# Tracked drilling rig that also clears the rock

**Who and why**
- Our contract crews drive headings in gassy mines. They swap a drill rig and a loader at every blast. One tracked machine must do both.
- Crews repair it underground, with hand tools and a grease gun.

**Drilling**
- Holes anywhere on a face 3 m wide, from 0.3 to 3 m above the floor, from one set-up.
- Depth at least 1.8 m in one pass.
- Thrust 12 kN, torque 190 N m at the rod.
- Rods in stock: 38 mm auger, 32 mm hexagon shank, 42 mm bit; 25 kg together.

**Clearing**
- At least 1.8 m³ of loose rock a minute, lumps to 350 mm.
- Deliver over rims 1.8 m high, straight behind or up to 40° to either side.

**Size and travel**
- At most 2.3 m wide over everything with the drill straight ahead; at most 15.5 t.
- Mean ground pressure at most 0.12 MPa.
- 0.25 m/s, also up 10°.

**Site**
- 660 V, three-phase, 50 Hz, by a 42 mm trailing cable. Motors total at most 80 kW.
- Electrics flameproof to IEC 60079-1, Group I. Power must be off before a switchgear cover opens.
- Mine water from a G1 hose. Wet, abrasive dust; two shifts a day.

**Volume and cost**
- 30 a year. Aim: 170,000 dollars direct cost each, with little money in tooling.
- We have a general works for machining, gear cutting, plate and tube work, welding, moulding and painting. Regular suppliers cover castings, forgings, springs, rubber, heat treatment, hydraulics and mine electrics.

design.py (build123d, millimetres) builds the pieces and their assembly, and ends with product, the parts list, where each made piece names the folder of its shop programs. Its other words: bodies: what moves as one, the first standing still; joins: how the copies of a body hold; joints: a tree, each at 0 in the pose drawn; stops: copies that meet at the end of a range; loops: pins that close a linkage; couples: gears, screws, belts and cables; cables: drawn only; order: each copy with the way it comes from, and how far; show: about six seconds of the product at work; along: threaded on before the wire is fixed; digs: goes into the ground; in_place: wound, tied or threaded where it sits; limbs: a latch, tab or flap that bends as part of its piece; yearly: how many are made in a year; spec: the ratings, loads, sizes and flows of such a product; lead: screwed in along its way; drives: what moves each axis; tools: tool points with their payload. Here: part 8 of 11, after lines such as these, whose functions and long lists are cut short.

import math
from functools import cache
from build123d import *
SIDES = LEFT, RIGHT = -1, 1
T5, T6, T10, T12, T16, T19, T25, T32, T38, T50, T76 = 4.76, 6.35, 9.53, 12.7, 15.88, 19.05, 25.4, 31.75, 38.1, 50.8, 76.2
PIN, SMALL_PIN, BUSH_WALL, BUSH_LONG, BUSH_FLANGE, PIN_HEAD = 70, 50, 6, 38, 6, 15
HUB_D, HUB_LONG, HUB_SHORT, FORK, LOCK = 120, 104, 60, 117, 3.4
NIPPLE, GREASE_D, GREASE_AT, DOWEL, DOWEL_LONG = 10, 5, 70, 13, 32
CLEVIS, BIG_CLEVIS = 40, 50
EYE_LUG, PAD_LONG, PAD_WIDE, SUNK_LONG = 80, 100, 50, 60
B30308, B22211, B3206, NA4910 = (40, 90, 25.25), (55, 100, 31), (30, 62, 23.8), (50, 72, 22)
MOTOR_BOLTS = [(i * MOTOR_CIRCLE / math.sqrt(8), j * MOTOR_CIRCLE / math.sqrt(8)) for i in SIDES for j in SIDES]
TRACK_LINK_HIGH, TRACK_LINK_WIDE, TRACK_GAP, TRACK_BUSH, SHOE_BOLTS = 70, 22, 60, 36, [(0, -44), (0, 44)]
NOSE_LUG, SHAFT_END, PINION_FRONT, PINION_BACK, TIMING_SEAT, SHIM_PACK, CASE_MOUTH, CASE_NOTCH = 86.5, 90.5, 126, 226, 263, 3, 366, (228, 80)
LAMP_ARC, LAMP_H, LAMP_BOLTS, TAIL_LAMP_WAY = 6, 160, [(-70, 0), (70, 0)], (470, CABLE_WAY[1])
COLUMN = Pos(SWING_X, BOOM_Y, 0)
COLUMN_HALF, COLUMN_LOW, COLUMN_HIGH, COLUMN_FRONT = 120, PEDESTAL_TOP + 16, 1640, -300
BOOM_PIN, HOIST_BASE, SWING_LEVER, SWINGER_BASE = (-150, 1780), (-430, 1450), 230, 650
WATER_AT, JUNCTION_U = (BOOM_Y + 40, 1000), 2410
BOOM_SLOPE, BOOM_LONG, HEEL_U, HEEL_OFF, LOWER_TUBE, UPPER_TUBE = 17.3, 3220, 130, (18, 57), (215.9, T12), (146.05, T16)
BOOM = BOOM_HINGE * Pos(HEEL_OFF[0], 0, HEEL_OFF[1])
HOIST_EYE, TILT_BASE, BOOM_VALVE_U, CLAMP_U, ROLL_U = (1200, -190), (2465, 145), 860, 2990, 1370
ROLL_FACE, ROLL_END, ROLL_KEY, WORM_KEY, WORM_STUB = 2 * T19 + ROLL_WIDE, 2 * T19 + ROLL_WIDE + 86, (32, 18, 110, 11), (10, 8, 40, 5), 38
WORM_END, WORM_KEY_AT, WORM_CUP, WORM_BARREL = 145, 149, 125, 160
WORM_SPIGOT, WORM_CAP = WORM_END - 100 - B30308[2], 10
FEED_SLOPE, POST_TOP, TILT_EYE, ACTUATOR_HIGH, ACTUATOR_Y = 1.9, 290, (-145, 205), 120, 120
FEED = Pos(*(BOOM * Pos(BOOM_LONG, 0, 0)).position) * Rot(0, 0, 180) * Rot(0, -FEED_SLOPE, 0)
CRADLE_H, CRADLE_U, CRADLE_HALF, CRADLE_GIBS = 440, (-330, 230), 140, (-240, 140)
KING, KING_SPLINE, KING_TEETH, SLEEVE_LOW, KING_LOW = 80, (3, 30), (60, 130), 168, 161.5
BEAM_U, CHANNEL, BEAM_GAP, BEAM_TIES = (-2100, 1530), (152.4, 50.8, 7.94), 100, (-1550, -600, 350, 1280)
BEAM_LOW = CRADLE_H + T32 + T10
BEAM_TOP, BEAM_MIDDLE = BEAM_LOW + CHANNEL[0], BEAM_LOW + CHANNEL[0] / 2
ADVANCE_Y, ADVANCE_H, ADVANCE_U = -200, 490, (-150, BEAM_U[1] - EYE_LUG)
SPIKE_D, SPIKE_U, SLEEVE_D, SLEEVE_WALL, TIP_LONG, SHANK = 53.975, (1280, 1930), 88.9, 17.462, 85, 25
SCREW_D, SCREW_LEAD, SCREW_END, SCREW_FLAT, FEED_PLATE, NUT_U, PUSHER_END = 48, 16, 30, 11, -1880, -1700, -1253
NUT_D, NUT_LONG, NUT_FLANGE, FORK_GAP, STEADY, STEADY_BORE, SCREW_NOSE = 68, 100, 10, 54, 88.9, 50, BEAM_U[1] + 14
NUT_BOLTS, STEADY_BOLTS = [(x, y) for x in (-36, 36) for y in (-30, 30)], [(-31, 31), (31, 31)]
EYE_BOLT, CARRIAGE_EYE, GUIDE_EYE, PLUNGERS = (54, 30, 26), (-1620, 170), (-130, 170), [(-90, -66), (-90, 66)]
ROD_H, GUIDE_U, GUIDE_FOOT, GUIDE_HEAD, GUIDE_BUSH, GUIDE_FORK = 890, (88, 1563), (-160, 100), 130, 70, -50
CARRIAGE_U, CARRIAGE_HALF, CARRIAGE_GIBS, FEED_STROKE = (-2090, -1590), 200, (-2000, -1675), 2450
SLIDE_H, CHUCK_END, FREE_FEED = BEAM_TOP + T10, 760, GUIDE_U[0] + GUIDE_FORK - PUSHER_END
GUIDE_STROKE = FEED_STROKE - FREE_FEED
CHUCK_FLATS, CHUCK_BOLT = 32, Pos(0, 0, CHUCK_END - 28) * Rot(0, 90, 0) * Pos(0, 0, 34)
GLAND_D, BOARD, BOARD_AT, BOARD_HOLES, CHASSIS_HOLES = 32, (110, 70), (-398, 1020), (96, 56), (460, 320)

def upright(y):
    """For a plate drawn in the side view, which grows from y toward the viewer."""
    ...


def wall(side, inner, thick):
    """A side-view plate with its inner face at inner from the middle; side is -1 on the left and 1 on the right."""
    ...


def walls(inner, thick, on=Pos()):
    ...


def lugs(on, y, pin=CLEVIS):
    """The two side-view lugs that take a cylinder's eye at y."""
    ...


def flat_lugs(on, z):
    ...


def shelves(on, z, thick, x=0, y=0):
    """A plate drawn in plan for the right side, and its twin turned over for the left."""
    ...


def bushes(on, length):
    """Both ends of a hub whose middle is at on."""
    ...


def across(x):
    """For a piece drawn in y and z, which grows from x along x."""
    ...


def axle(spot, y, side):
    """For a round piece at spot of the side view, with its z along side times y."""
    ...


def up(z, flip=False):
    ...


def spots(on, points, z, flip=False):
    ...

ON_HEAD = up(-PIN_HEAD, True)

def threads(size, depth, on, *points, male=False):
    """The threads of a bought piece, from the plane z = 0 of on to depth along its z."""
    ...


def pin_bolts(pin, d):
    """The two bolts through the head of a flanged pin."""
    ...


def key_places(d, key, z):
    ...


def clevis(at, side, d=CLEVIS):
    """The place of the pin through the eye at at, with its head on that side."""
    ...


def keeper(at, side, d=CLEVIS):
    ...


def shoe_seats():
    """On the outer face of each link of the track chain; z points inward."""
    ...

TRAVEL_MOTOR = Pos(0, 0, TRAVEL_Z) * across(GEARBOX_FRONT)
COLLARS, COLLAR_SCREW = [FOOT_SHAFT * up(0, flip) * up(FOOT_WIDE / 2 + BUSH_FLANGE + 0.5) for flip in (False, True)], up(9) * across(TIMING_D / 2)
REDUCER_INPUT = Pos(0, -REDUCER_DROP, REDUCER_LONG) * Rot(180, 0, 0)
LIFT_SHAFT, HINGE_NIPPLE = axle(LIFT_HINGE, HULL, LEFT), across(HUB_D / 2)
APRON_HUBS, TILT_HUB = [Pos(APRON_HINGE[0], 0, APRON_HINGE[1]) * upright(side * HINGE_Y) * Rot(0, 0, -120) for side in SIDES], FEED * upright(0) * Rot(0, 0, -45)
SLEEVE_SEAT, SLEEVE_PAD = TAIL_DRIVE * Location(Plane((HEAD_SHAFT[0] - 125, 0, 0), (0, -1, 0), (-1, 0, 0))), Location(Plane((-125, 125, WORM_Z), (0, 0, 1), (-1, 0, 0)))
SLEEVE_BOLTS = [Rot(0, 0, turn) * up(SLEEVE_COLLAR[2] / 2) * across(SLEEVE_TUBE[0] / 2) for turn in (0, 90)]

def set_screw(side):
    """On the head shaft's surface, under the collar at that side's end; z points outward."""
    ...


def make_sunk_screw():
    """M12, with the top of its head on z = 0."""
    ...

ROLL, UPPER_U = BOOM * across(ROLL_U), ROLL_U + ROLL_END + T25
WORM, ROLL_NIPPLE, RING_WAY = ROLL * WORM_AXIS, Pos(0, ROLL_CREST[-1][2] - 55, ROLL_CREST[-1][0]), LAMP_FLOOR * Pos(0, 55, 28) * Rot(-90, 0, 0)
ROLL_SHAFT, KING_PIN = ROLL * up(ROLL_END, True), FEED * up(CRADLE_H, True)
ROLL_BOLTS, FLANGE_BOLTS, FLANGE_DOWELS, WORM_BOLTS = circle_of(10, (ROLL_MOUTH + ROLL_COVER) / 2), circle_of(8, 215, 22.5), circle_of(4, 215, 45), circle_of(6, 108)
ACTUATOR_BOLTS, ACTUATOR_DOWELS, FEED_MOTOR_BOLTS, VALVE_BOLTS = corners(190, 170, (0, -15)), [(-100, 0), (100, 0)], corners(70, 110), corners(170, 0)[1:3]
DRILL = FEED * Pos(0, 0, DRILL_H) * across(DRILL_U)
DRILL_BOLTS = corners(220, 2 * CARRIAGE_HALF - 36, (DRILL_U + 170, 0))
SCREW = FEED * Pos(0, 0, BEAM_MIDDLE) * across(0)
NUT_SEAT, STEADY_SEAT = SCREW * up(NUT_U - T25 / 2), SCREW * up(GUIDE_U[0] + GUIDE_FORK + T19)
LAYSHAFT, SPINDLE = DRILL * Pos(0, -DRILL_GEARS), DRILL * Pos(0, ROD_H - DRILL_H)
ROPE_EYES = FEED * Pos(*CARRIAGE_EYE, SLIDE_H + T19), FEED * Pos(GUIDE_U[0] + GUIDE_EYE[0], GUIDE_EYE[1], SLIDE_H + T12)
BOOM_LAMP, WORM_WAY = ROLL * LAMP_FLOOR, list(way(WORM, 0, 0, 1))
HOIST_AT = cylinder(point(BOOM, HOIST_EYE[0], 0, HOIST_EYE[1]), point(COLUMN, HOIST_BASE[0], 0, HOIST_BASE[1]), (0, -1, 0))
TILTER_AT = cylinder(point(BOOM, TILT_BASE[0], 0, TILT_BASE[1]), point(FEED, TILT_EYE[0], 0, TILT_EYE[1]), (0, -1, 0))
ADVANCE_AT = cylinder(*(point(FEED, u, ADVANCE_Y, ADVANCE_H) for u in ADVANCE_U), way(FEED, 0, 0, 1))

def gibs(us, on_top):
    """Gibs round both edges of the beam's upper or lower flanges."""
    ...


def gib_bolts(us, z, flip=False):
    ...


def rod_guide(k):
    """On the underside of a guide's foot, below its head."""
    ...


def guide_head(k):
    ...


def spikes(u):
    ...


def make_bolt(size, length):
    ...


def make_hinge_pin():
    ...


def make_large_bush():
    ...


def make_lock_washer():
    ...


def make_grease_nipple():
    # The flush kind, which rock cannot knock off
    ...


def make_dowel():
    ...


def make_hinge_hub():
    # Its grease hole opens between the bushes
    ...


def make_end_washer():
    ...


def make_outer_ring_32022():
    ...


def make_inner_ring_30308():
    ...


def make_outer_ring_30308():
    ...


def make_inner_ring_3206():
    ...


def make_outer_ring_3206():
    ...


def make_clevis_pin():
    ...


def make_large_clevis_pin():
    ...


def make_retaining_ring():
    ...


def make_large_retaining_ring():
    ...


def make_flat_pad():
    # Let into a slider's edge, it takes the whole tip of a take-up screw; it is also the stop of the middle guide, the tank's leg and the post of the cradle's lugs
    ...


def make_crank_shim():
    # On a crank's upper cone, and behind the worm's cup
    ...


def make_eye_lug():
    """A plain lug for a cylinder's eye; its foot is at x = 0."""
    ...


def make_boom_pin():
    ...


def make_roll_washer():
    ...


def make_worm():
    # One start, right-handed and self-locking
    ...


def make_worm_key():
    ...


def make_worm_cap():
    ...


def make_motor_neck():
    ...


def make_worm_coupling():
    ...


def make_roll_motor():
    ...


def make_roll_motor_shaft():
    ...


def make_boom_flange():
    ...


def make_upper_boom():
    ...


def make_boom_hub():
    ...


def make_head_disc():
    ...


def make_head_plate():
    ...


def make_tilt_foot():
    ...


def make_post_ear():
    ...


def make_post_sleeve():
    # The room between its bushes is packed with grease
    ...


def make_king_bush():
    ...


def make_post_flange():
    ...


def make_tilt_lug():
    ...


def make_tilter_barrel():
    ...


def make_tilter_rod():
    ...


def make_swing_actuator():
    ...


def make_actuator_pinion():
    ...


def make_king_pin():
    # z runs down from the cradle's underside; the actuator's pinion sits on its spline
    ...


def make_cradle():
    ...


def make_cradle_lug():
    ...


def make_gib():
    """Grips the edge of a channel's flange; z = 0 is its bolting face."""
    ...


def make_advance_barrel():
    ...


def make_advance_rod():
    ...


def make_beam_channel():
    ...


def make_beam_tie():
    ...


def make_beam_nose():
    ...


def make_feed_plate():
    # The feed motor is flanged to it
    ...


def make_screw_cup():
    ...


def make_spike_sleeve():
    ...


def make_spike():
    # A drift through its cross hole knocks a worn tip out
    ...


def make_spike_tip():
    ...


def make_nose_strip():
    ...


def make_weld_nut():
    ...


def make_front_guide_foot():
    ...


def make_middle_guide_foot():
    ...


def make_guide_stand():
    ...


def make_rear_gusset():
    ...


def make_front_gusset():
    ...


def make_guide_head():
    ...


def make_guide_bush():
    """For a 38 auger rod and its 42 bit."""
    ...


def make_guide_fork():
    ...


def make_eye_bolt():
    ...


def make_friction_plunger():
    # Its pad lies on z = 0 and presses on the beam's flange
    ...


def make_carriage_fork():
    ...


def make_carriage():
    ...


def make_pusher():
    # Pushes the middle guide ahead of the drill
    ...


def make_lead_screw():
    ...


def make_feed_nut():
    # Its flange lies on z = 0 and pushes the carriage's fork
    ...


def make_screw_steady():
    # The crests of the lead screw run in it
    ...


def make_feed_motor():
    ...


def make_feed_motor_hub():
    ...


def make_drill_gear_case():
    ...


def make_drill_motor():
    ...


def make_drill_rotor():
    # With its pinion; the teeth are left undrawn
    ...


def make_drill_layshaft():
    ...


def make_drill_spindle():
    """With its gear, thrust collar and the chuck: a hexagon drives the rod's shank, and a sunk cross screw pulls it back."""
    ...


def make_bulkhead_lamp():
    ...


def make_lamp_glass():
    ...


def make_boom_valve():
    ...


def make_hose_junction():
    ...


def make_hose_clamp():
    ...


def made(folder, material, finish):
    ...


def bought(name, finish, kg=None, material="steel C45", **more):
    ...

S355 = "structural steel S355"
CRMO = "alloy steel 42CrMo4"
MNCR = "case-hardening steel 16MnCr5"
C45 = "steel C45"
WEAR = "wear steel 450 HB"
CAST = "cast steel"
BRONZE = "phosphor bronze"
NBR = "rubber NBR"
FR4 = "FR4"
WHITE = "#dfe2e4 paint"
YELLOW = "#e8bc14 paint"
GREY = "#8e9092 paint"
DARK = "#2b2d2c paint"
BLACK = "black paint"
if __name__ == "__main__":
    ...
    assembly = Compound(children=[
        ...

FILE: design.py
        ROLL * up(T19 + 3) * make_outer_ring_32022(),  # Outer ring 32022
        ROLL * up(T19 + 3, True) * make_roll_washer(),  # Roll washer
        ROLL * up(T19 + 3 - T12, True) * make_lock_washer(),  # Lock washer
        ROLL * up(T19 + 3 - T12, True) * up(LOCK) * make_bolt(20, 40),  # Bolt M20x40
        *[at * make_bolt(12, 35) for at in spots(ROLL, ROLL_BOLTS, ROLL_FACE + T19)],  # Bolt M12x35
        BOOM_LAMP * make_bulkhead_lamp(),  # Bulkhead lamp
        BOOM_LAMP * make_lamp_glass(),  # Lamp glass
        *[at * make_bolt(8, 20) for at in spots(BOOM_LAMP, LAMP_BOLTS, 8)],  # Bolt M8x20
        WORM * make_worm(),  # Worm
        *[at * make_inner_ring_30308() for at in [WORM * up(100), WORM * up(-100, True)]],  # Inner ring 30308
        *[at * make_outer_ring_30308() for at in [WORM * up(100), WORM * up(-100, True)]],  # Outer ring 30308
        WORM * up(-100 - B30308[2], True) * make_crank_shim(),  # Crank shim
        WORM * up(-WORM_END) * make_worm_cap(),  # Worm cap
        *[at * make_bolt(8, 20) for at in spots(WORM, WORM_BOLTS, -WORM_END - WORM_CAP, True)],  # Bolt M8x20
        *[WORM * at * make_worm_key() for at in key_places(WORM_STUB, WORM_KEY, WORM_KEY_AT)],  # Worm key
        WORM * make_worm_coupling(),  # Worm coupling
        WORM * up(WORM_END, True) * make_motor_neck(),  # Motor neck
        WORM * make_roll_motor(),  # Roll motor
        WORM * make_roll_motor_shaft(),  # Roll motor shaft
        *[at * make_bolt(8, 130) for at in spots(WORM, WORM_BOLTS, WORM_END + 114)],  # Bolt M8x130
        BOOM * Pos(BOOM_VALVE_U, 0, LOWER_TUBE[0] / 2 + T19) * make_boom_valve(),  # Boom valve
        *[at * make_bolt(12, 30) for at in spots(BOOM * Pos(BOOM_VALVE_U, 0), VALVE_BOLTS, LOWER_TUBE[0] / 2 + T19 + 14)],  # Bolt M12x30
        COLUMN * axle(BOOM_PIN, COLUMN_HALF + T19, LEFT) * make_boom_pin(),  # Boom pin
        *[at * make_bolt(12, 30) for at in pin_bolts(COLUMN * axle(BOOM_PIN, COLUMN_HALF + T19, LEFT), PIN)],  # Bolt M12x30
        COLUMN * axle(BOOM_PIN, COLUMN_HALF + T19, LEFT) * ON_HEAD * make_grease_nipple(),  # Grease nipple
        clevis(HOIST_AT[0], RIGHT, BIG_CLEVIS) * make_large_clevis_pin(),  # Large clevis pin
        keeper(HOIST_AT[0], RIGHT, BIG_CLEVIS) * make_large_retaining_ring(),  # Large retaining ring
        # Upper boom
        BOOM * across(UPPER_U) * make_upper_boom(),  # Upper boom
        ROLL * up(ROLL_END) * make_boom_flange(),  # Boom flange
        BOOM * across(UPPER_U) * make_boom_hub(),  # Boom hub
        *[at * make_tilt_foot() for at in lugs(BOOM, 0)],  # Tilt foot
        BOOM * axle((JUNCTION_U, 0), UPPER_TUBE[0] / 2, RIGHT) * Rot(0, 0, 180) * make_hose_junction(),  # Hose junction
        BOOM * across(BOOM_LONG - 140) * make_head_disc(),  # Head disc
        *[at * make_head_plate() for at in walls(25, T19, BOOM * Pos(BOOM_LONG, 0))],  # Head plate
        TILT_HUB * make_hinge_hub(),  # Hinge hub
        *[at * make_large_bush() for at in bushes(FEED * upright(0), HUB_LONG)],  # Large bush
        BOOM * across(CLAMP_U) * make_hose_clamp(),  # Hose clamp
        *[at * make_bolt(16, 45) for at in spots(ROLL, FLANGE_BOLTS, ROLL_END + T25)],  # Bolt M16x45
        *[at * make_dowel() for at in spots(ROLL, FLANGE_DOWELS, ROLL_END)],  # Dowel
        TILTER_AT[0] * make_tilter_barrel(),  # Tilter barrel
        TILTER_AT[1] * make_tilter_rod(),  # Tilter rod
        clevis(TILTER_AT[0], RIGHT) * make_clevis_pin(),  # Clevis pin
        keeper(TILTER_AT[0], RIGHT) * make_retaining_ring(),  # Retaining ring
        # Post and cradle
        FEED * up(POST_TOP) * make_post_flange(),  # Post flange
        FEED * make_post_sleeve(),  # Post sleeve
        *[at * make_post_ear() for at in walls(FORK / 2, T19, FEED)],  # Post ear
        *[at * make_tilt_lug() for at in lugs(FEED, 0)],  # Tilt lug
        *[at * make_king_bush() for at in [FEED * up(SLEEVE_LOW), FEED * up(POST_TOP + T19 - BUSH_FLANGE, True)]],  # King bush
        FEED * up(POST_TOP + T19) * make_swing_actuator(),  # Swing actuator
        FEED * up(POST_TOP + T19) * make_actuator_pinion(),  # Actuator pinion
        *[at * make_bolt(16, 35) for at in spots(FEED, ACTUATOR_BOLTS, POST_TOP, True)],  # Bolt M16x35
        *[at * make_dowel() for at in spots(FEED, ACTUATOR_DOWELS, POST_TOP + DOWEL_LONG / 2, True)],  # Dowel
        FEED * up(CRADLE_H) * make_cradle(),  # Cradle
        KING_PIN * make_king_pin(),  # King pin
        *[FEED * wall(LEFT, CRADLE_HALF, T12) * Pos(ADVANCE_U[0] + u, ADVANCE_H) * Rot(0, 0, -90) * make_flat_pad() for u in (-70, 45 - PAD_WIDE)],  # Flat pad
        *[at * make_cradle_lug() for at in flat_lugs(FEED, ADVANCE_H)],  # Cradle lug
        *[at * make_gib() for at in gibs(CRADLE_GIBS, False)],  # Gib
        *[at * make_sunk_screw() for at in gib_bolts(CRADLE_GIBS, CRADLE_H, True)],  # Sunk screw
        FEED * up(KING_LOW, True) * make_end_washer(),  # End washer
        FEED * up(KING_LOW - T12, True) * make_lock_washer(),  # Lock washer
        FEED * up(KING_LOW - T12, True) * up(LOCK) * make_bolt(20, 40),  # Bolt M20x40
        FEED * axle((0, 0), -FORK / 2 - T19, RIGHT) * make_hinge_pin(),  # Hinge pin
        *[at * make_bolt(12, 30) for at in pin_bolts(FEED * axle((0, 0), -FORK / 2 - T19, RIGHT), PIN)],  # Bolt M12x30
        FEED * axle((0, 0), -FORK / 2 - T19, RIGHT) * ON_HEAD * make_grease_nipple(),  # Grease nipple
        clevis(TILTER_AT[1], RIGHT) * make_clevis_pin(),  # Clevis pin
        keeper(TILTER_AT[1], RIGHT) * make_retaining_ring(),  # Retaining ring
        # Feed beam
        *[SCREW * up(BEAM_U[0]) * Rot(0, 0, turn) * Pos(0, BEAM_GAP / 2) * make_beam_channel() for turn in (-90, 90)],  # Beam channel
        *[FEED * Pos(u, 0, BEAM_LOW) * make_beam_tie() for u in BEAM_TIES],  # Beam tie
        *[FEED * Pos(GUIDE_U[0] + GUIDE_FORK + u, 0, BEAM_LOW + T10) * Rot(0, 0, -90) * make_flat_pad() for u in (-PAD_WIDE, T19 + GUIDE_STROKE)],  # Flat pad
        SCREW * up(FEED_PLATE) * make_feed_plate(),  # Feed plate
        *[at * make_spike_sleeve() for at in spikes(SPIKE_U[0])],  # Spike sleeve
        SCREW * up(BEAM_U[1]) * make_beam_nose(),  # Beam nose
        SCREW * up(SCREW_NOSE + 16, True) * make_screw_cup(),  # Screw cup
        *[at * make_spike() for at in spikes(SPIKE_U[0])],  # Spike
        *[at * Pos(BEAM_U[1], ADVANCE_Y) * Rot(0, 0, 180) * make_eye_lug() for at in flat_lugs(FEED, ADVANCE_H)],  # Eye lug
        *[at * make_nose_strip() for at in shelves(FEED, BEAM_TOP, T10, GUIDE_U[1])],  # Nose strip
        *[at * make_weld_nut() for at in gib_bolts([GUIDE_U[1] + GUIDE_FORK], BEAM_TOP, True)],  # Weld nut
        *[at * make_spike_tip() for at in spikes(SPIKE_U[1])],  # Spike tip
        SCREW * up(SCREW_NOSE - B3206[2]) * make_inner_ring_3206(),  # Inner ring 3206
        SCREW * up(SCREW_NOSE - B3206[2]) * make_outer_ring_3206(),  # Outer ring 3206
        SCREW * make_lead_screw(),  # Lead screw
        NUT_SEAT * make_feed_nut(),  # Feed nut
        STEADY_SEAT * make_screw_steady(),  # Screw steady
        SCREW * up(FEED_PLATE) * make_feed_motor(),  # Feed motor
        SCREW * up(FEED_PLATE) * make_feed_motor_hub(),  # Feed motor hub
        *[at * make_bolt(10, 25) for at in spots(SCREW, FEED_MOTOR_BOLTS, FEED_PLATE - 15, True)],  # Bolt M10x25
        # Rod guides
        rod_guide(1) * make_front_guide_foot(),  # Front guide foot
        rod_guide(1) * across(-T16 / 2) * make_guide_stand(),  # Guide stand
        rod_guide(1) * Rot(0, 0, 180) * upright(T38 / 2) * make_rear_gusset(),  # Rear gusset
        rod_guide(1) * upright(T38 / 2) * make_rear_gusset(),  # Rear gusset
        guide_head(1) * make_guide_head(),  # Guide head
        guide_head(1) * up(-GUIDE_HEAD / 2) * make_guide_bush(),  # Guide bush
        guide_head(1) * Rot(-90, 0, 0) * up(GUIDE_BUSH / 2 + 35) * make_bolt(16, 35),  # Bolt M16x35
        *[at * make_bolt(12, 35) for at in gib_bolts([GUIDE_U[1] + GUIDE_FORK], SLIDE_H + T12)],  # Bolt M12x35
        *[at * make_gib() for at in gibs([GUIDE_U[0] + GUIDE_FORK], True)],  # Gib
        rod_guide(0) * make_middle_guide_foot(),  # Middle guide foot
        rod_guide(0) * across(-T16 / 2) * make_guide_stand(),  # Guide stand
        rod_guide(0) * Rot(0, 0, 180) * upright(T38 / 2) * make_rear_gusset(),  # Rear gusset
        rod_guide(0) * upright(T38 / 2) * make_front_gusset(),  # Front gusset
        guide_head(0) * make_guide_head(),  # Guide head
        SCREW * up(GUIDE_U[0] + GUIDE_FORK) * make_guide_fork(),  # Guide fork
        guide_head(0) * up(-GUIDE_HEAD / 2) * make_guide_bush(),  # Guide bush
        guide_head(0) * Rot(-90, 0, 0) * up(GUIDE_BUSH / 2 + 35) * make_bolt(16, 35),  # Bolt M16x35
        *[at * make_bolt(12, 35) for at in gib_bolts([GUIDE_U[0] + GUIDE_FORK], SLIDE_H + T12)],  # Bolt M12x35
        *[at * make_friction_plunger() for at in spots(rod_guide(0), PLUNGERS, -T10)],  # Friction plunger
        *[at * make_bolt(12, 30) for at in spots(STEADY_SEAT, STEADY_BOLTS, T19)],  # Bolt M12x30
        # Carriage and drill
        *[at * make_gib() for at in gibs(CARRIAGE_GIBS, True)],  # Gib
        FEED * up(SLIDE_H) * make_carriage(),  # Carriage
        NUT_SEAT * make_carriage_fork(),  # Carriage fork
        FEED * upright(T19 / 2) * make_pusher(),  # Pusher
        *[at * make_bolt(8, 20) for at in spots(NUT_SEAT, NUT_BOLTS, -NUT_FLANGE, True)],  # Bolt M8x20
        *[at * make_bolt(12, 35) for at in gib_bolts(CARRIAGE_GIBS, SLIDE_H + T19)],  # Bolt M12x35
        *[at * make_eye_bolt() for at in ROPE_EYES],  # Eye bolt
        DRILL * make_drill_gear_case(),  # Drill gear case
        DRILL * make_drill_motor(),  # Drill motor
        DRILL * make_drill_rotor(),  # Drill rotor
        LAYSHAFT * make_drill_layshaft(),  # Drill layshaft
        SPINDLE * make_drill_spindle(),  # Drill spindle
        SPINDLE * CHUCK_BOLT * make_sunk_screw(),  # Sunk screw
        *[at * make_bolt(16, 45) for at in spots(FEED, DRILL_BOLTS, SLIDE_H + T19 + 24)],  # Bolt M16x45
        ADVANCE_AT[0] * make_advance_barrel(),  # Advance barrel
        ADVANCE_AT[1] * make_advance_rod(),  # Advance rod
        clevis(ADVANCE_AT[0], RIGHT) * make_clevis_pin(),  # Clevis pin
        keeper(ADVANCE_AT[0], RIGHT) * make_retaining_ring(),  # Retaining ring
        clevis(ADVANCE_AT[1], RIGHT) * make_clevis_pin(),  # Clevis pin
        keeper(ADVANCE_AT[1], RIGHT) * make_retaining_ring(),  # Retaining ring
        # Nipples in the hubs of apron and boom
        *[at * HINGE_NIPPLE * up(-1) * make_grease_nipple() for at in (*APRON_HUBS, TILT_HUB)],  # Grease nipple
    ])

product = {
    "name": "Drill loader",
    "yearly": 30,
    "pieces": {
        "Hinge pin": made("hinge_pin", CRMO, "steel"),
        "Pivot pin": made("pivot_pin", CRMO, "steel"),
        "Large bush": made("large_bush", BRONZE, "bronze"),
        "Small bush": made("small_bush", BRONZE, "bronze"),
        "Bush seal": bought("sealing ring G 50 x 58 x 4", "black rubber", material="rubber NBR"),
        "Lock washer": bought("wedge-lock washer pair M20, DIN 25201", "zinc steel"),
        "Large slot washer": bought("wide wedge-lock washer pair M16, DIN 25201", "zinc steel"),
        "Grease nipple": bought("cup-type grease nipple DIN 3405 M10", "zinc steel", threads=threads(NIPPLE, -7, Pos(), male=True)),
        "Dowel": bought("spring pin ISO 8752 13 x 32", "blackened steel"),
        "Grommet": bought("rubber grommet for a 30 hole", "black rubber", material="rubber CR"),
        "Large grommet": bought("rubber grommet for a 64 hole", "black rubber", material="rubber CR"),
        "Hinge hub": made("hinge_hub", S355, WHITE),
        "Pivot hub": made("pivot_hub", S355, WHITE),
        "End washer": made("end_washer", S355, "zinc steel"),
        "Inner ring 32009": bought("taper roller bearing 32009", "steel"),
        "Outer ring 32009": bought("taper roller bearing 32009", "steel"),
        "Inner ring 32013": bought("taper roller bearing 32013", "steel"),
        "Outer ring 32013": bought("taper roller bearing 32013", "steel"),
        "Inner ring 32014": bought("taper roller bearing 32014", "steel"),
        "Outer ring 32014": bought("taper roller bearing 32014", "steel"),
        "Inner ring 32016": bought("taper roller bearing 32016", "steel"),
        "Outer ring 32016": bought("taper roller bearing 32016", "steel"),
        "Inner ring 32022": bought("taper roller bearing 32022", "steel"),
        "Outer ring 32022": bought("taper roller bearing 32022", "steel"),
        "Inner ring 32024": bought("taper roller bearing 32024", "steel"),
        "Outer ring 32024": bought("taper roller bearing 32024", "steel"),
        "Inner ring 30308": bought("taper roller bearing 30308", "steel"),
        "Outer ring 30308": bought("taper roller bearing 30308", "steel"),
        "Inner ring 22211": bought("sealed spherical roller bearing BS2-2211-2RSK with adapter sleeve H 311", "steel"),
        "Outer ring 22211": bought("sealed spherical roller bearing BS2-2211-2RSK with adapter sleeve H 311", "steel"),
        "Inner ring NA4910": bought("needle roller bearing NA 4910", "steel"),
        "Outer ring NA4910": bought("needle roller bearing NA 4910", "steel"),
        "Inner ring 3206": bought("sealed two-row angular contact bearing 3206-2RS", "steel"),
        "Outer ring 3206": bought("sealed two-row angular contact bearing 3206-2RS", "steel"),
        "Clevis pin": bought("grooved clevis pin 40 x 102, hardened", "zinc steel"),
        "Large clevis pin": bought("grooved clevis pin 50 x 112, hardened", "zinc steel"),
        "Retaining ring": bought("spiral retaining ring 40", "blackened steel", material="spring steel", flexible=True),
        "Large retaining ring": bought("spiral retaining ring 50", "blackened steel", material="spring steel", flexible=True),
        "Cross pin": bought("spring pin ISO 8752 12 x 90", "blackened steel"),
        "Set screw": {"bought": "ISO4026 M10x12"},
        "Sunk screw": {"bought": "ISO10642 M12x60 class 10.9 with locking patch"},
        "Motor": bought("flameproof motor 15 kW 660 V 1470 rpm with thermal switch", "#a9adae paint", kg=160),
        "Motor rotor": bought("flameproof motor 15 kW 660 V 1470 rpm with thermal switch", "steel", kg=40),
        "Hull wall": made("hull_wall", S355, WHITE),
        "Hull floor": made("hull_floor", S355, WHITE),
        "Hull front": made("hull_front", S355, WHITE),
        "Hull rear": made("hull_rear", S355, WHITE),
        "Hull bulkhead": made("hull_bulkhead", S355, WHITE),
        "Hull deck": made("hull_deck", S355, WHITE),
        "Cheek": made("cheek", S355, DARK),
        "Fixed floor": made("fixed_floor", WEAR, DARK),
        "Knuckle": made("knuckle", WEAR, DARK),
        "Cheek liner": made("cheek_liner", S355, DARK),
        "Fixed pan": made("fixed_pan", S355, DARK),
        "Left fender": made("left_fender", S355, WHITE),
        "Right fender": made("right_fender", S355, WHITE),
        "Fender edge": made("fender_edge", S355, WHITE),
        "Fender strap": made("fender_strap", S355, WHITE),
        "Fender rib": made("fender_rib", S355, WHITE),
        "Pedestal rib": made("pedestal_rib", S355, WHITE),
        "Hull knee": made("hull_knee", S355, WHITE),
        "Ram foot": made("ram_foot", S355, WHITE),
        "Lamp shelf": made("lamp_shelf", S355, WHITE),
        "Track frame side": made("track_frame_side", S355, BLACK),
        "Track runner": made("track_runner", WEAR, BLACK),
        "Track tie": made("track_tie", S355, BLACK),
        "Track web": made("track_web", S355, BLACK),
        "Track boss": made("track_boss", S355, GREY),
        "Boss cap": made("boss_cap", S355, GREY),
        "Front track bracket": made("front_track_bracket", S355, GREY),
        "Rear track bracket": made("rear_track_bracket", S355, GREY),
        "Screw block": made("screw_block", S355, "#8d9092 paint"),
        "Lock nut": {"bought": "ISO4032 M20"},
        "Roll shim": bought("laminated peel-off shim 110 x 138 x 1", "steel"),
        "Wheel shim": bought("laminated peel-off shim 65 x 75 x 1", "steel"),
        "Crank shim": bought("laminated peel-off shim 80 x 90 x 1", "steel"),
        "Idler slider": made("idler_slider", S355, "#8d9092 paint"),
        "Flat pad": made("flat_pad", S355, "#8d9092 paint"),
        "Roller axle": made("roller_axle", CRMO, "#55595a paint"),
        "Idler axle": made("idler_axle", CRMO, "#8d9092 paint"),
        "Track roller": made("track_roller", C45, BLACK),
        "Idler": made("idler", C45, BLACK),
        "Track chain": bought("sealed track chain, pitch 135, 45 links, tapped M16 for the shoes", "blackened steel", kg=135,
            threads=[thread for seat in shoe_seats() for thread in threads(16, 26, seat, *SHOE_BOLTS)]),
        "Track shoe": made("track_shoe", CAST, BLACK),
        "Drive case": made("drive_case", S355, BLACK),
        "Drive cover": made("drive_cover", S355, BLACK),
        "Pinion cup": made("pinion_cup", S355, WHITE),
        "Pinion cap": made("pinion_cap", S355, BLACK),
        "Hub spindle": made("hub_spindle", CRMO, "steel"),
        "Hub gear": made("hub_gear", MNCR, "steel"),
        "Hub spacer": made("hub_spacer", C45, "steel"),
        "Drive pinion": made("drive_pinion", MNCR, "steel"),
        "Track sprocket": made("track_sprocket", WEAR, BLACK),
        "Sprocket rim": made("sprocket_rim", WEAR, BLACK),
        "Hub cap": made("hub_cap", S355, "#55595a paint"),
        "Hub V-ring": bought("V-ring V-200A", "black rubber", material="rubber NBR"),
        "Pinion seal": bought("lip seal 70 x 95 x 10", "black rubber", material="rubber NBR"),
        "Travel gearbox": bought("two-speed reversing travel gearbox 40:1 and 80:1 with steering clutches set to slip at 6000 Nm, spring brakes and floating output hubs",
            "#a9adae paint", kg=440, threads=threads(16, 30, TRAVEL_MOTOR, *MOTOR_BOLTS)),
        "Gearbox input": bought("two-speed reversing travel gearbox 40:1 and 80:1 with steering clutches set to slip at 6000 Nm, spring brakes and floating output hubs", "steel", kg=5),
        "Clutch hub": bought("two-speed reversing travel gearbox 40:1 and 80:1 with steering clutches set to slip at 6000 Nm, spring brakes and floating output hubs", "steel", kg=47),
        "Foot shim": bought("stainless machine shim 50 x 50 for M20, 2 thick as a mean", "steel"),
        "Travel motor": bought("flameproof motor 18.5 kW 660 V 1470 rpm with thermal switch", "#a9adae paint", kg=200),
        "Travel rotor": bought("flameproof motor 18.5 kW 660 V 1470 rpm with thermal switch", "steel", kg=55),
        "Lip": made("lip", WEAR, "#7f8183 paint"),
        "Deck": made("deck", S355, GREY),
        "Apron side": made("apron_side", S355, WHITE),
        "Apron sole": made("apron_sole", S355, WHITE),
        "Apron wall": made("apron_wall", S355, DARK),
        "Apron floor": made("apron_floor", WEAR, DARK),
        "Apron pan": made("apron_pan", S355, DARK),
        "Boot": made("boot", S355, DARK),
        "Left back plate": made("left_back_plate", S355, "#5c5e60 paint"),
        "Right back plate": made("right_back_plate", S355, "#4c4e50 paint"),
        "Apron wing": made("apron_wing", S355, WHITE),
        "Motor guard": made("motor_guard", S355, WHITE),
        "Hinge arm": made("hinge_arm", S355, WHITE),
        "Jack rib": made("jack_rib", S355, WHITE),
        "Jack lug": made("jack_lug", S355, WHITE),
        "Case back": made("case_back", S355, WHITE),
        "Case top": made("case_top", S355, WHITE),
        "Bearing lug": made("bearing_lug", S355, WHITE),
        "Case bottom": made("case_bottom", S355, WHITE),
        "Case front": made("case_front", S355, WHITE),
        "Case side": made("case_side", S355, WHITE),
        "Case cap": made("case_cap", S355, WHITE),
        "Cap gasket": made("cap_gasket", NBR, "black rubber"),
        "Case cover": made("case_cover", S355, WHITE),
        "Upper cup": made("upper_cup", S355, WHITE),
        "Lower cup": made("lower_cup", S355, WHITE),
        "Timing cup": made("timing_cup", S355, WHITE),
        "Guide pin": made("guide_pin", C45, GREY),
        "Guide roller": made("guide_roller", CRMO, "blackened steel"),
        "Sunk washer": made("sunk_washer", S355, "zinc steel"),
        "Crank disc": made("crank_disc", S355, GREY),
        "Crank spindle": made("crank_spindle", CRMO, "steel"),
        "Spindle seal": bought("lip seal 100 x 125 x 10", "black rubber", material="rubber NBR"),
        "Crankpin": made("crankpin", CRMO, "steel"),
        "Crankpin cap": made("crankpin_cap", S355, YELLOW),
        "Bevel wheel": bought("straight bevel gear, module 8, 42 teeth, carburised, splined bore", "steel"),
        "Bevel pinion": bought("straight bevel gear, module 8, 15 teeth, carburised, bore 50 H7 with two keyways", "steel"),
        "Pinion key": bought("key DIN 6885 A 14 x 9 x 90", "steel"),
        "Shim pack": bought("shim rings 50 x 58, 0.1 to 1 thick, 3 in all as a mean", "steel"),
        "Pinion spacer": made("pinion_spacer", C45, "steel"),
        "Nose washer": made("nose_washer", S355, "zinc steel"),
        "Timing shaft": made("timing_shaft", CRMO, "steel"),
        "Foot roller": made("foot_roller", C45, DARK),
        "Foot bush": made("foot_bush", BRONZE, "bronze"),
        "Shaft collar": bought("set collar DIN 705 A 50", "blackened steel", threads=threads(10, 15, COLLAR_SCREW)),
        "Arm reducer": bought("helical reducer 12.5:1, 3000 Nm, with a torque limiter set to 1700 Nm",
            "#a9adae paint", kg=105, threads=threads(16, 30, REDUCER_INPUT, *MOTOR_BOLTS)),
        "Arm reducer input": bought("helical reducer 12.5:1, 3000 Nm, with a torque limiter set to 1700 Nm", "steel", kg=3.8),
        "Arm reducer output": bought("helical reducer 12.5:1, 3000 Nm, with a torque limiter set to 1700 Nm", "steel", kg=10, threads=threads(12, 28, up(SHAFT_END))),
        "Gathering arm": made("gathering_arm", CRMO, YELLOW),
        "Arm sleeve": made("arm_sleeve", S355, YELLOW),
        "Arm cheek": made("arm_cheek", S355, YELLOW),
        "Claw": made("claw", CRMO, YELLOW),
        "Claw pin": bought("spring pin ISO 8752 20 x 140", "blackened steel"),
        "Arm seal": bought("sealing ring G 70 x 78 x 4", "black rubber", material="rubber NBR"),
        "Jack barrel": bought("hydraulic cylinder 80/45 x 230 with load-holding lock", WHITE, kg=12),
        "Jack rod": bought("hydraulic cylinder 80/45 x 230 with load-holding lock", "chrome", kg=8.5),
        "Lift wall": made("lift_wall", S355, DARK),
        "Former": made("former", S355, YELLOW),
        "Lift floor": made("lift_floor", WEAR, DARK),
        "Pivot cover": made("pivot_cover", C45, DARK),
        "Lift pan": made("lift_pan", S355, DARK),
        "Front rib": made("front_rib", S355, WHITE),

        "Middle rib": made("middle_rib", S355, WHITE),
        "Rear rib": made("rear_rib", S355, WHITE),
        "Ledge": made("ledge", S355, WHITE),
        "Ledge block": made("ledge_block", S355, WHITE),
        "Left panel": made("left_panel", S355, WHITE),
        "Right panel": made("right_panel", S355, WHITE),
        "Panel flange": made("panel_flange", S355, WHITE),
        "Panel rib": made("panel_rib", S355, WHITE),
        "Spill shield": made("spill_shield", S355, WHITE),
        "Lift arm": made("lift_arm", S355, WHITE),
        "Lift shaft": made("lift_shaft", CRMO, "steel"),
        "Ram lug": made("ram_lug", S355, WHITE),
        "Keel plate": made("keel_plate", S355, WHITE),
        "Keel web": made("keel_web", S355, WHITE),
        "Slew brace": made("slew_brace", S355, WHITE),
        "Lift tongue": made("lift_tongue", S355, DARK),
        "Eye lug": made("eye_lug", S355, WHITE),
        "Side strip": made("side_strip", "spring steel", DARK),
        "Strip packing": made("strip_packing", S355, DARK),
        "Strip slider": made("strip_slider", S355, DARK),
        "Return horn": made("return_horn", S355, DARK),
        "Ram barrel": bought("hydraulic cylinder 80/45 x 450 with load-holding lock", WHITE, kg=16.5),
        "Ram rod": bought("hydraulic cylinder 80/45 x 450 with load-holding lock", "chrome", kg=11.5),
        "Slew barrel": bought("hydraulic cylinder 100/50 x 340 with load-holding lock", WHITE, kg=21),
        "Slew rod": bought("hydraulic cylinder 100/50 x 340 with load-holding lock", "chrome", kg=14),
        "Tail wall": made("tail_wall", S355, YELLOW),
        "Tail floor": made("tail_floor", WEAR, DARK),
        "Tail pan": made("tail_pan", S355, YELLOW),
        "Tail liner": made("tail_liner", WEAR, DARK),
        "Tail tongue": made("tail_tongue", S355, DARK),
        "Tail keel": made("tail_keel", S355, YELLOW),
        "Tail web": made("tail_web", S355, YELLOW),
        "Tail lever": made("tail_lever", S355, YELLOW),
        "Tail rib": made("tail_rib", S355, YELLOW),
        "Brace shelf": made("brace_shelf", S355, YELLOW),
        "Brace cheek": made("brace_cheek", S355, YELLOW),
        "Brace boss": made("brace_boss", S355, YELLOW),
        "Brace bar": made("brace_bar", S355, YELLOW),
        "Tail skid": made("tail_skid", S355, YELLOW),
        "Tail rail": made("tail_rail", S355, YELLOW),
        "Motor bracket": made("motor_bracket", S355, YELLOW),
        "Guard bracket": made("guard_bracket", S355, YELLOW),
        "Drive guard": made("drive_guard", S355, YELLOW),
        "Shaft cover": made("shaft_cover", S355, YELLOW),
        "Coupling sleeve": made("coupling_sleeve", S355, YELLOW),
        "Take-up plate": made("take_up_plate", S355, YELLOW),
        "Head shaft": made("head_shaft", CRMO, "steel"),
        "Head hub": made("head_hub", S355, DARK),
        "Head sprocket": made("head_sprocket", WEAR, DARK),
        "Head key": bought("key DIN 6885 A 18 x 11 x 110", "steel"),
        "Flange unit": bought("flange bearing unit UCF 212", YELLOW, kg=3),
        "Flange unit insert": bought("flange bearing unit UCF 212", "steel", kg=1.5, threads=threads(10, 10, set_screw(RIGHT))),
        "Head reducer": bought("right-angle reducer 16:1, keyed hollow shaft, 2500 Nm", YELLOW, kg=95, threads=[thread for at in SLEEVE_BOLTS for thread in threads(6, -11, SLEEVE_PAD * at * up(-5))]),
        "Head reducer output": bought("right-angle reducer 16:1, keyed hollow shaft, 2500 Nm", "steel", kg=17, threads=threads(10, 12, set_screw(LEFT))),
        "Head reducer input": bought("right-angle reducer 16:1, keyed hollow shaft, 2500 Nm", "steel", kg=4.3),
        "Conveyor motor": bought("flameproof motor 15 kW 660 V 1470 rpm with thermal switch", YELLOW, kg=165),
        "Fan grille": bought("flameproof motor 15 kW 660 V 1470 rpm with thermal switch", "#3a3028 paint", kg=1),
        "Slip clutch": bought("friction torque limiter set to 170 Nm, with keyed hub", "blackened steel", kg=18),
        "Drive shaft": made("drive_shaft", CRMO, "blackened steel"),
        "Shaft coupling": bought("telescopic gear coupling, 120 of travel, 41.3 and 48 bore", "blackened steel", kg=15),
        "Foot chain": bought("loader chain with forged flights, pitch 100, universal links, 31 links", "blackened steel"),
        "Short chain": bought("loader chain with forged flights, pitch 100, universal links, 3 links", "blackened steel"),
        "Long chain": bought("loader chain with forged flights, pitch 100, universal links, 23 links", "blackened steel"),
        "Tail chain": bought("loader chain with forged flights, pitch 100, universal links, 59 links", "blackened steel"),
        "Pedestal foot": made("pedestal_foot", S355, WHITE),
        "Pedestal side": made("pedestal_side", S355, WHITE),
        "Pedestal web": made("pedestal_web", S355, WHITE),
        "Pedestal top": made("pedestal_top", S355, WHITE),
        "Pedestal shield": made("pedestal_shield", S355, WHITE),
        "Ear post": made("ear_post", S355, "#9a9d9c paint"),
        "Ear brace": made("ear_brace", S355, "#9a9d9c paint"),
        "Upper ear": made("upper_ear", S355, WHITE),
        "Swinger wall": made("swinger_wall", S355, WHITE),
        "Swinger post": made("swinger_post", S355, WHITE),
        "Swinger lug": made("swinger_lug", S355, WHITE),
        "Column pin": made("column_pin", CRMO, "steel"),
        "Column pin head": made("column_pin_head", S355, WHITE),
        "Column side": made("column_side", S355, WHITE),
        "Column foot": made("column_foot", S355, WHITE),
        "Column head": made("column_head", S355, WHITE),
        "Column front": made("column_front", S355, WHITE),
        "Column lever": made("column_lever", S355, WHITE),
        "Hoist foot": made("hoist_foot", S355, WHITE),
        "Boom pin": made("boom_pin", CRMO, "steel"),
        "Swinger barrel": bought("hydraulic cylinder 125/50 x 280 with load-holding lock, both rated at 25 MPa", WHITE, kg=29),
        "Swinger rod": bought("hydraulic cylinder 125/50 x 280 with load-holding lock, both rated at 25 MPa", "chrome", kg=15),
        "Heel hub": made("heel_hub", S355, WHITE),
        "Heel plate": made("heel_plate", S355, WHITE),
        "Heel disc": made("heel_disc", S355, WHITE),
        "Lower boom": made("lower_boom", S355, WHITE),
        "Hoist lug": made("hoist_lug", S355, WHITE),
        "Valve pad": made("valve_pad", S355, WHITE),
        "Roll housing": made("roll_housing", CAST, WHITE),
        "Worm cup": made("worm_cup", S355, WHITE),
        "Front roll cup": made("front_roll_cup", S355, WHITE),
        "Cover spigot": made("cover_spigot", S355, WHITE),
        "Roll cover": made("roll_cover", S355, WHITE),
        "Roll shaft": made("roll_shaft", CRMO, "steel"),
        "Roll key": bought("key DIN 6885 A 32 x 18 x 110", "steel"),
        "Roll seal": bought("lip seal 140 x 165 x 12", "black rubber", material="rubber NBR"),
        "Roll washer": made("roll_washer", S355, "zinc steel"),
        "Worm wheel": bought("worm wheel, module 6, 44 teeth, throated, spun-cast CuSn12Ni rim on a steel hub with two keyways", "bronze", material=BRONZE),
        "Worm": made("worm", CRMO, "steel"),
        "Worm key": bought("key DIN 6885 A 10 x 8 x 40", "steel"),
        "Worm cap": made("worm_cap", S355, WHITE),
        "Motor neck": made("motor_neck", S355, WHITE),
        "Worm coupling": made("worm_coupling", C45, "steel"),
        "Roll motor": bought("orbital hydraulic motor 315 cm3 with spring brake and a keyed 38 shaft", WHITE, kg=14),
        "Roll motor shaft": bought("orbital hydraulic motor 315 cm3 with spring brake and a keyed 38 shaft", "steel", kg=2),
        "Hoist barrel": bought("hydraulic cylinder 125/63 x 495 with load-holding lock", WHITE, kg=45),
        "Hoist rod": bought("hydraulic cylinder 125/63 x 495 with load-holding lock", "#6b675c paint", kg=23),
        "Boom flange": made("boom_flange", S355, WHITE),
        "Upper boom": made("upper_boom", S355, WHITE),
        "Boom hub": made("boom_hub", CAST, WHITE),
        "Head disc": made("head_disc", S355, WHITE),
        "Head plate": made("head_plate", S355, WHITE),
        "Tilt foot": made("tilt_foot", S355, WHITE),
        "Post ear": made("post_ear", S355, WHITE),
        "Post sleeve": made("post_sleeve", S355, WHITE),
        "King bush": made("king_bush", BRONZE, "bronze"),
        "Post flange": made("post_flange", S355, WHITE),
        "Tilt lug": made("tilt_lug", S355, WHITE),
        "Tilter barrel": bought("hydraulic cylinder 80/40 x 365 with load-holding lock", WHITE, kg=15),
        "Tilter rod": bought("hydraulic cylinder 80/40 x 365 with load-holding lock", "chrome", kg=7.5),
        "Swing actuator": bought("rack and pinion rotary actuator 90 deg, 100 pistons, 10200 Nm at 16 MPa, with hollow splined shaft and load-holding lock", WHITE, kg=60, threads=threads(16, 20, Pos(),
            *ACTUATOR_BOLTS)),
        "Actuator pinion": bought("rack and pinion rotary actuator 90 deg, 100 pistons, 10200 Nm at 16 MPa, with hollow splined shaft and load-holding lock", "steel", kg=13.5),
        "King pin": made("king_pin", CRMO, "steel"),
        "Cradle": made("cradle", S355, WHITE),
        "Cradle lug": made("cradle_lug", S355, WHITE),
        "Gib": made("gib", BRONZE, "#c9c2b0 paint"),
        "Advance barrel": bought("hydraulic cylinder 50/32 x 900 with load-holding lock and a valve that limits it to 10 MPa", "#b4b7b8 paint", kg=13.5),
        "Advance rod": bought("hydraulic cylinder 50/32 x 900 with load-holding lock and a valve that limits it to 10 MPa", "chrome", kg=8.5),
        "Beam channel": made("beam_channel", S355, WHITE),
        "Beam tie": made("beam_tie", S355, WHITE),
        "Beam nose": made("beam_nose", S355, WHITE),
        "Feed plate": made("feed_plate", S355, WHITE),
        "Screw cup": made("screw_cup", S355, WHITE),
        "Spike sleeve": made("spike_sleeve", S355, WHITE),
        "Spike": made("spike", S355, WHITE),
        "Spike tip": made("spike_tip", CRMO, "#6e2c20 paint"),
        "Nose strip": made("nose_strip", S355, WHITE),
        "Weld nut": bought("hexagon weld nut DIN 929 M12", WHITE, threads=threads(12, 10, Pos())),
        "Eye bolt": bought("eye bolt DIN 580 M12", "zinc steel", threads=threads(12, -20.5, Pos(), male=True)),
        "Friction plunger": bought("spring-loaded thrust screw M16 with bronze pad, 800 N, with locking patch", "blackened steel", threads=threads(16, 32, up(4), male=True)),
        "Front guide foot": made("front_guide_foot", S355, WHITE),
        "Middle guide foot": made("middle_guide_foot", S355, WHITE),
        "Guide stand": made("guide_stand", S355, WHITE),
        "Rear gusset": made("rear_gusset", S355, WHITE),
        "Front gusset": made("front_gusset", S355, WHITE),
        "Guide head": made("guide_head", S355, WHITE),
        "Guide bush": made("guide_bush", CRMO, "steel"),
        "Guide fork": made("guide_fork", S355, WHITE),
        "Carriage fork": made("carriage_fork", S355, WHITE),
        "Carriage": made("carriage", S355, YELLOW),
        "Pusher": made("pusher", S355, WHITE),
        "Lead screw": bought("two-start lead screw Tr48 x 16 P8 x 3470 with flanged bronze nut and wipers", "steel"),
        "Feed nut": bought("two-start lead screw Tr48 x 16 P8 x 3470 with flanged bronze nut and wipers", "bronze", material="phosphor bronze"),
        "Screw steady": made("screw_steady", BRONZE, "bronze"),
        "Feed motor": bought("orbital hydraulic motor 125 cm3 with thrust bearing, hollow shaft and a valve that limits it to 6 MPa", "#55595a paint", kg=7.5),
        "Feed motor hub": bought("orbital hydraulic motor 125 cm3 with thrust bearing, hollow shaft and a valve that limits it to 6 MPa", "steel", kg=1.8),
        "Drill gear case": bought("rotary drill: flameproof motor 5.5 kW 660 V with two-stage gearbox and water swivel", YELLOW, kg=72),
        "Drill motor": bought("rotary drill: flameproof motor 5.5 kW 660 V with two-stage gearbox and water swivel", "#d9ab12 paint", kg=58),
        "Drill rotor": bought("rotary drill: flameproof motor 5.5 kW 660 V with two-stage gearbox and water swivel", "steel", kg=20),
        "Drill layshaft": bought("rotary drill: flameproof motor 5.5 kW 660 V with two-stage gearbox and water swivel", "steel", kg=6),
        "Drill spindle": bought("rotary drill: flameproof motor 5.5 kW 660 V with two-stage gearbox and water swivel", "#d9ab12 paint", kg=16, threads=threads(12, -20, CHUCK_BOLT * up(-51))),
        "Box floor": made("box_floor", S355, WHITE),
        "Box back": made("box_back", S355, WHITE),
        "Box front end": made("box_front_end", S355, WHITE),
        "Box rear end": made("box_rear_end", S355, WHITE),
        "Box roof": made("box_roof", S355, WHITE),
        "Box flange": made("box_flange", S355, WHITE),
        "Box lid": made("box_lid", S355, WHITE),
        "Lid shroud": made("lid_shroud", S355, WHITE),
        "Rating plate": made("rating_plate", S355, "#34383a paint"),
        "Box hatch": made("box_hatch", S355, WHITE),
        "Hatch shroud": made("hatch_shroud", S355, WHITE),
        "Hatch handle": made("hatch_handle", S355, WHITE),
        "Chassis": made("chassis", S355, "zinc steel"),
        "Contactor": bought("contactor with overload relay, 660 V 32 A, coil 24 V 2.4 W", "dark grey plastic", kg=1.2, material="PA6"),
        "Isolator": bought("side-operated reversing isolator 660 V 125 A with 100 A fuses and an early-break pilot contact", "dark grey plastic", kg=2.5, material="PA6"),
        "Isolator handle": bought("flameproof isolator handle, lockable, with bushing M32 x 1.5 and shaft", "#34383a paint", kg=0.8, threads=threads(GLAND_D, -T19, Pos(), male=True)),
        "Earth stud": bought("weld-on earth stud M8 with nuts and washers", "zinc steel", kg=0.05),
        "Transformer": bought("control transformer 660 / 36 V 250 VA with a 24 V rectifier, fused", "#4a4038 plastic", kg=4.5, material="PA6"),
        "Terminal strip": bought("terminal strip 12 x 16 mm2 with earth terminals", "light grey plastic", kg=0.5, material="PA6"),
        "Cover switch": bought("plunger safety switch 24 V with positive opening", "dark grey plastic", kg=0.2, material="PA6"),
        "Pilot board": made("pilot_board", FR4, "green"),
        "Board spacer": bought("spacer stud M4 x 15, male and female", "brass", material="brass C360", threads=threads(4, -6, Pos(), male=True) + threads(4, -9, up(15))),
        "Board screw": {"bought": "ISO7045 M4x8"},
        "Gland": bought("flameproof cable gland M32 x 1.5", "brass", kg=0.35, material="brass C360", threads=threads(GLAND_D, -15, Pos(), male=True)),
        "Supply entry": bought("weld-in flameproof cable entry with sealing ring and clamp, for a 36 to 44 trailing cable", WHITE, kg=1.6),
        "Control station": bought("flameproof control station with a latching emergency stop and five pairs of start and stop buttons", "#d8d8d0 paint", kg=4),
        "Stop button": bought("flameproof control station with a latching emergency stop and five pairs of start and stop buttons", "red plastic", kg=0.1, material="PA6"),
        "Supply coupler": bought("flameproof cable coupler 660 V 125 A, three phases, pilot and earth", WHITE, kg=9),
        "Lamp hood": made("lamp_hood", S355, WHITE),
        "Headlamp": bought("flameproof headlamp 36 V 60 W with guard bars", "#8d8672 paint", kg=9),
        "Headlamp glass": bought("flameproof headlamp 36 V 60 W with guard bars", "#e8d9a8 plastic", kg=0.6, material="glass"),
        "Bulkhead lamp": bought("flameproof bulkhead lamp 36 V 25 W", "#7c6a4a paint", kg=2.5),
        "Lamp glass": bought("flameproof bulkhead lamp 36 V 25 W", "#f0ece0 plastic", kg=0.3, material="glass"),
        "Horn": bought("flameproof horn 24 V", "#55595a paint", kg=3),
        "Signal stand": made("signal_stand", S355, WHITE),
        "Tank shell": made("tank_shell", S355, WHITE),
        "Tank guard": made("tank_guard", S355, WHITE),
        "Tapped pad": made("tapped_pad", S355, WHITE),
        "Glass pad": made("glass_pad", S355, WHITE),
        "Tank back": made("tank_back", S355, WHITE),
        "Tank floor": made("tank_floor", S355, WHITE),
        "Tank top": made("tank_top", S355, WHITE),
        "Tank foot": made("tank_foot", S355, WHITE),
        "Return filter": bought("tank-top return filter 25 um, 60 l/min, with an iron head and its flange seal", WHITE, kg=4, material="cast iron"),
        "Oil cooler": bought("plug-in water-cooled oil cooler 5 kW, bolted into its weld-on steel flange", WHITE, kg=6),
        "Filler cap": bought("filler breather M32 x 1.5", WHITE, kg=0.3, threads=threads(GLAND_D, -16, Pos(), male=True)),
        "Drain plug": bought("magnetic drain plug M32 x 1.5 with bonded seal", "zinc steel", kg=0.15, threads=threads(GLAND_D, -T10, Pos(), male=True)),
        "Hose union": bought("weld-in hose union G1 with ball cock", "zinc steel"),
        "Spray nozzle": bought("full-cone spray nozzle M16, 4 l/min, with hose tail", "brass", material="brass C360", threads=threads(16, -12, Pos(), male=True)),
        "Level glass": bought("oil level glass 90 with its seals", "#33363a plastic", kg=0.3, material="PA6"),
        "Banjo bolt": bought("hollow banjo bolt M10 x 35 for a level glass", "zinc steel", kg=0.03, threads=threads(10, -19, up(-16), male=True)),
        "Valve stand": made("valve_stand", S355, "#9a9d9c paint"),
        "Valve bank": bought("sectional lever valve, 7 spools, 60 l/min, relief valve 16 MPa, with gauge", WHITE, kg=25),
        "Water valve": bought("water block with strainer, a cock for the drill and one for the sprays", "brass", kg=2.5, material="brass C360"),
        "Boom valve": bought("hose manifold with pilot-operated locks and a cable gland", WHITE, kg=9),
        "Hose junction": bought("weld-on junction block for nine hoses, with a cable gland", WHITE, kg=3),
        "Hose clamp": bought("rubber-lined clamp with a bulkhead for six hoses", "black rubber", kg=3, material="rubber NBR"),
        "Pump motor": bought("flameproof motor 11 kW 660 V 1470 rpm with thermal switch and gear pump 25 cm3", "#a9adae paint", kg=140),
        "Pump rotor": bought("flameproof motor 11 kW 660 V 1470 rpm with thermal switch and gear pump 25 cm3", "steel", kg=33),
        "Bolt M16x35": {"bought": "ISO4017 M16x35 class 10.9 with locking patch"},
        "Bolt M12x35": {"bought": "ISO4017 M12x35 class 10.9 with locking patch"},
        "Bolt M16x45": {"bought": "ISO4017 M16x45 class 10.9 with locking patch"},
        "Bolt M16x90": {"bought": "ISO4017 M16x90 class 10.9 with locking patch"},
        "Bolt M12x30": {"bought": "ISO4017 M12x30 class 10.9 with locking patch"},
        "Bolt M20x180": {"bought": "ISO4017 M20x180 class 10.9 with locking patch"},
        "Bolt M8x20": {"bought": "ISO4017 M8x20 class 10.9 with locking patch"},
        "Bolt M10x25": {"bought": "ISO4017 M10x25 class 10.9 with locking patch"},
        "Bolt M20x40": {"bought": "ISO4017 M20x40 class 10.9 with locking patch"},
        "Bolt M6x12": {"bought": "ISO4017 M6x12 class 10.9 with locking patch"},
        "Bolt M8x130": {"bought": "ISO4017 M8x130 class 10.9 with locking patch"},
    },
    "bodies": {
        "frame": ["Hull floor-1"],
        "pump rotor": ["Pump rotor-1"],
        "travel rotor": ["Gearbox input-1", "Travel rotor-1"],
        "left pinion": ["Clutch hub-1", "Drive pinion-1", "Inner ring 32014-1", "Inner ring 32009-1"],
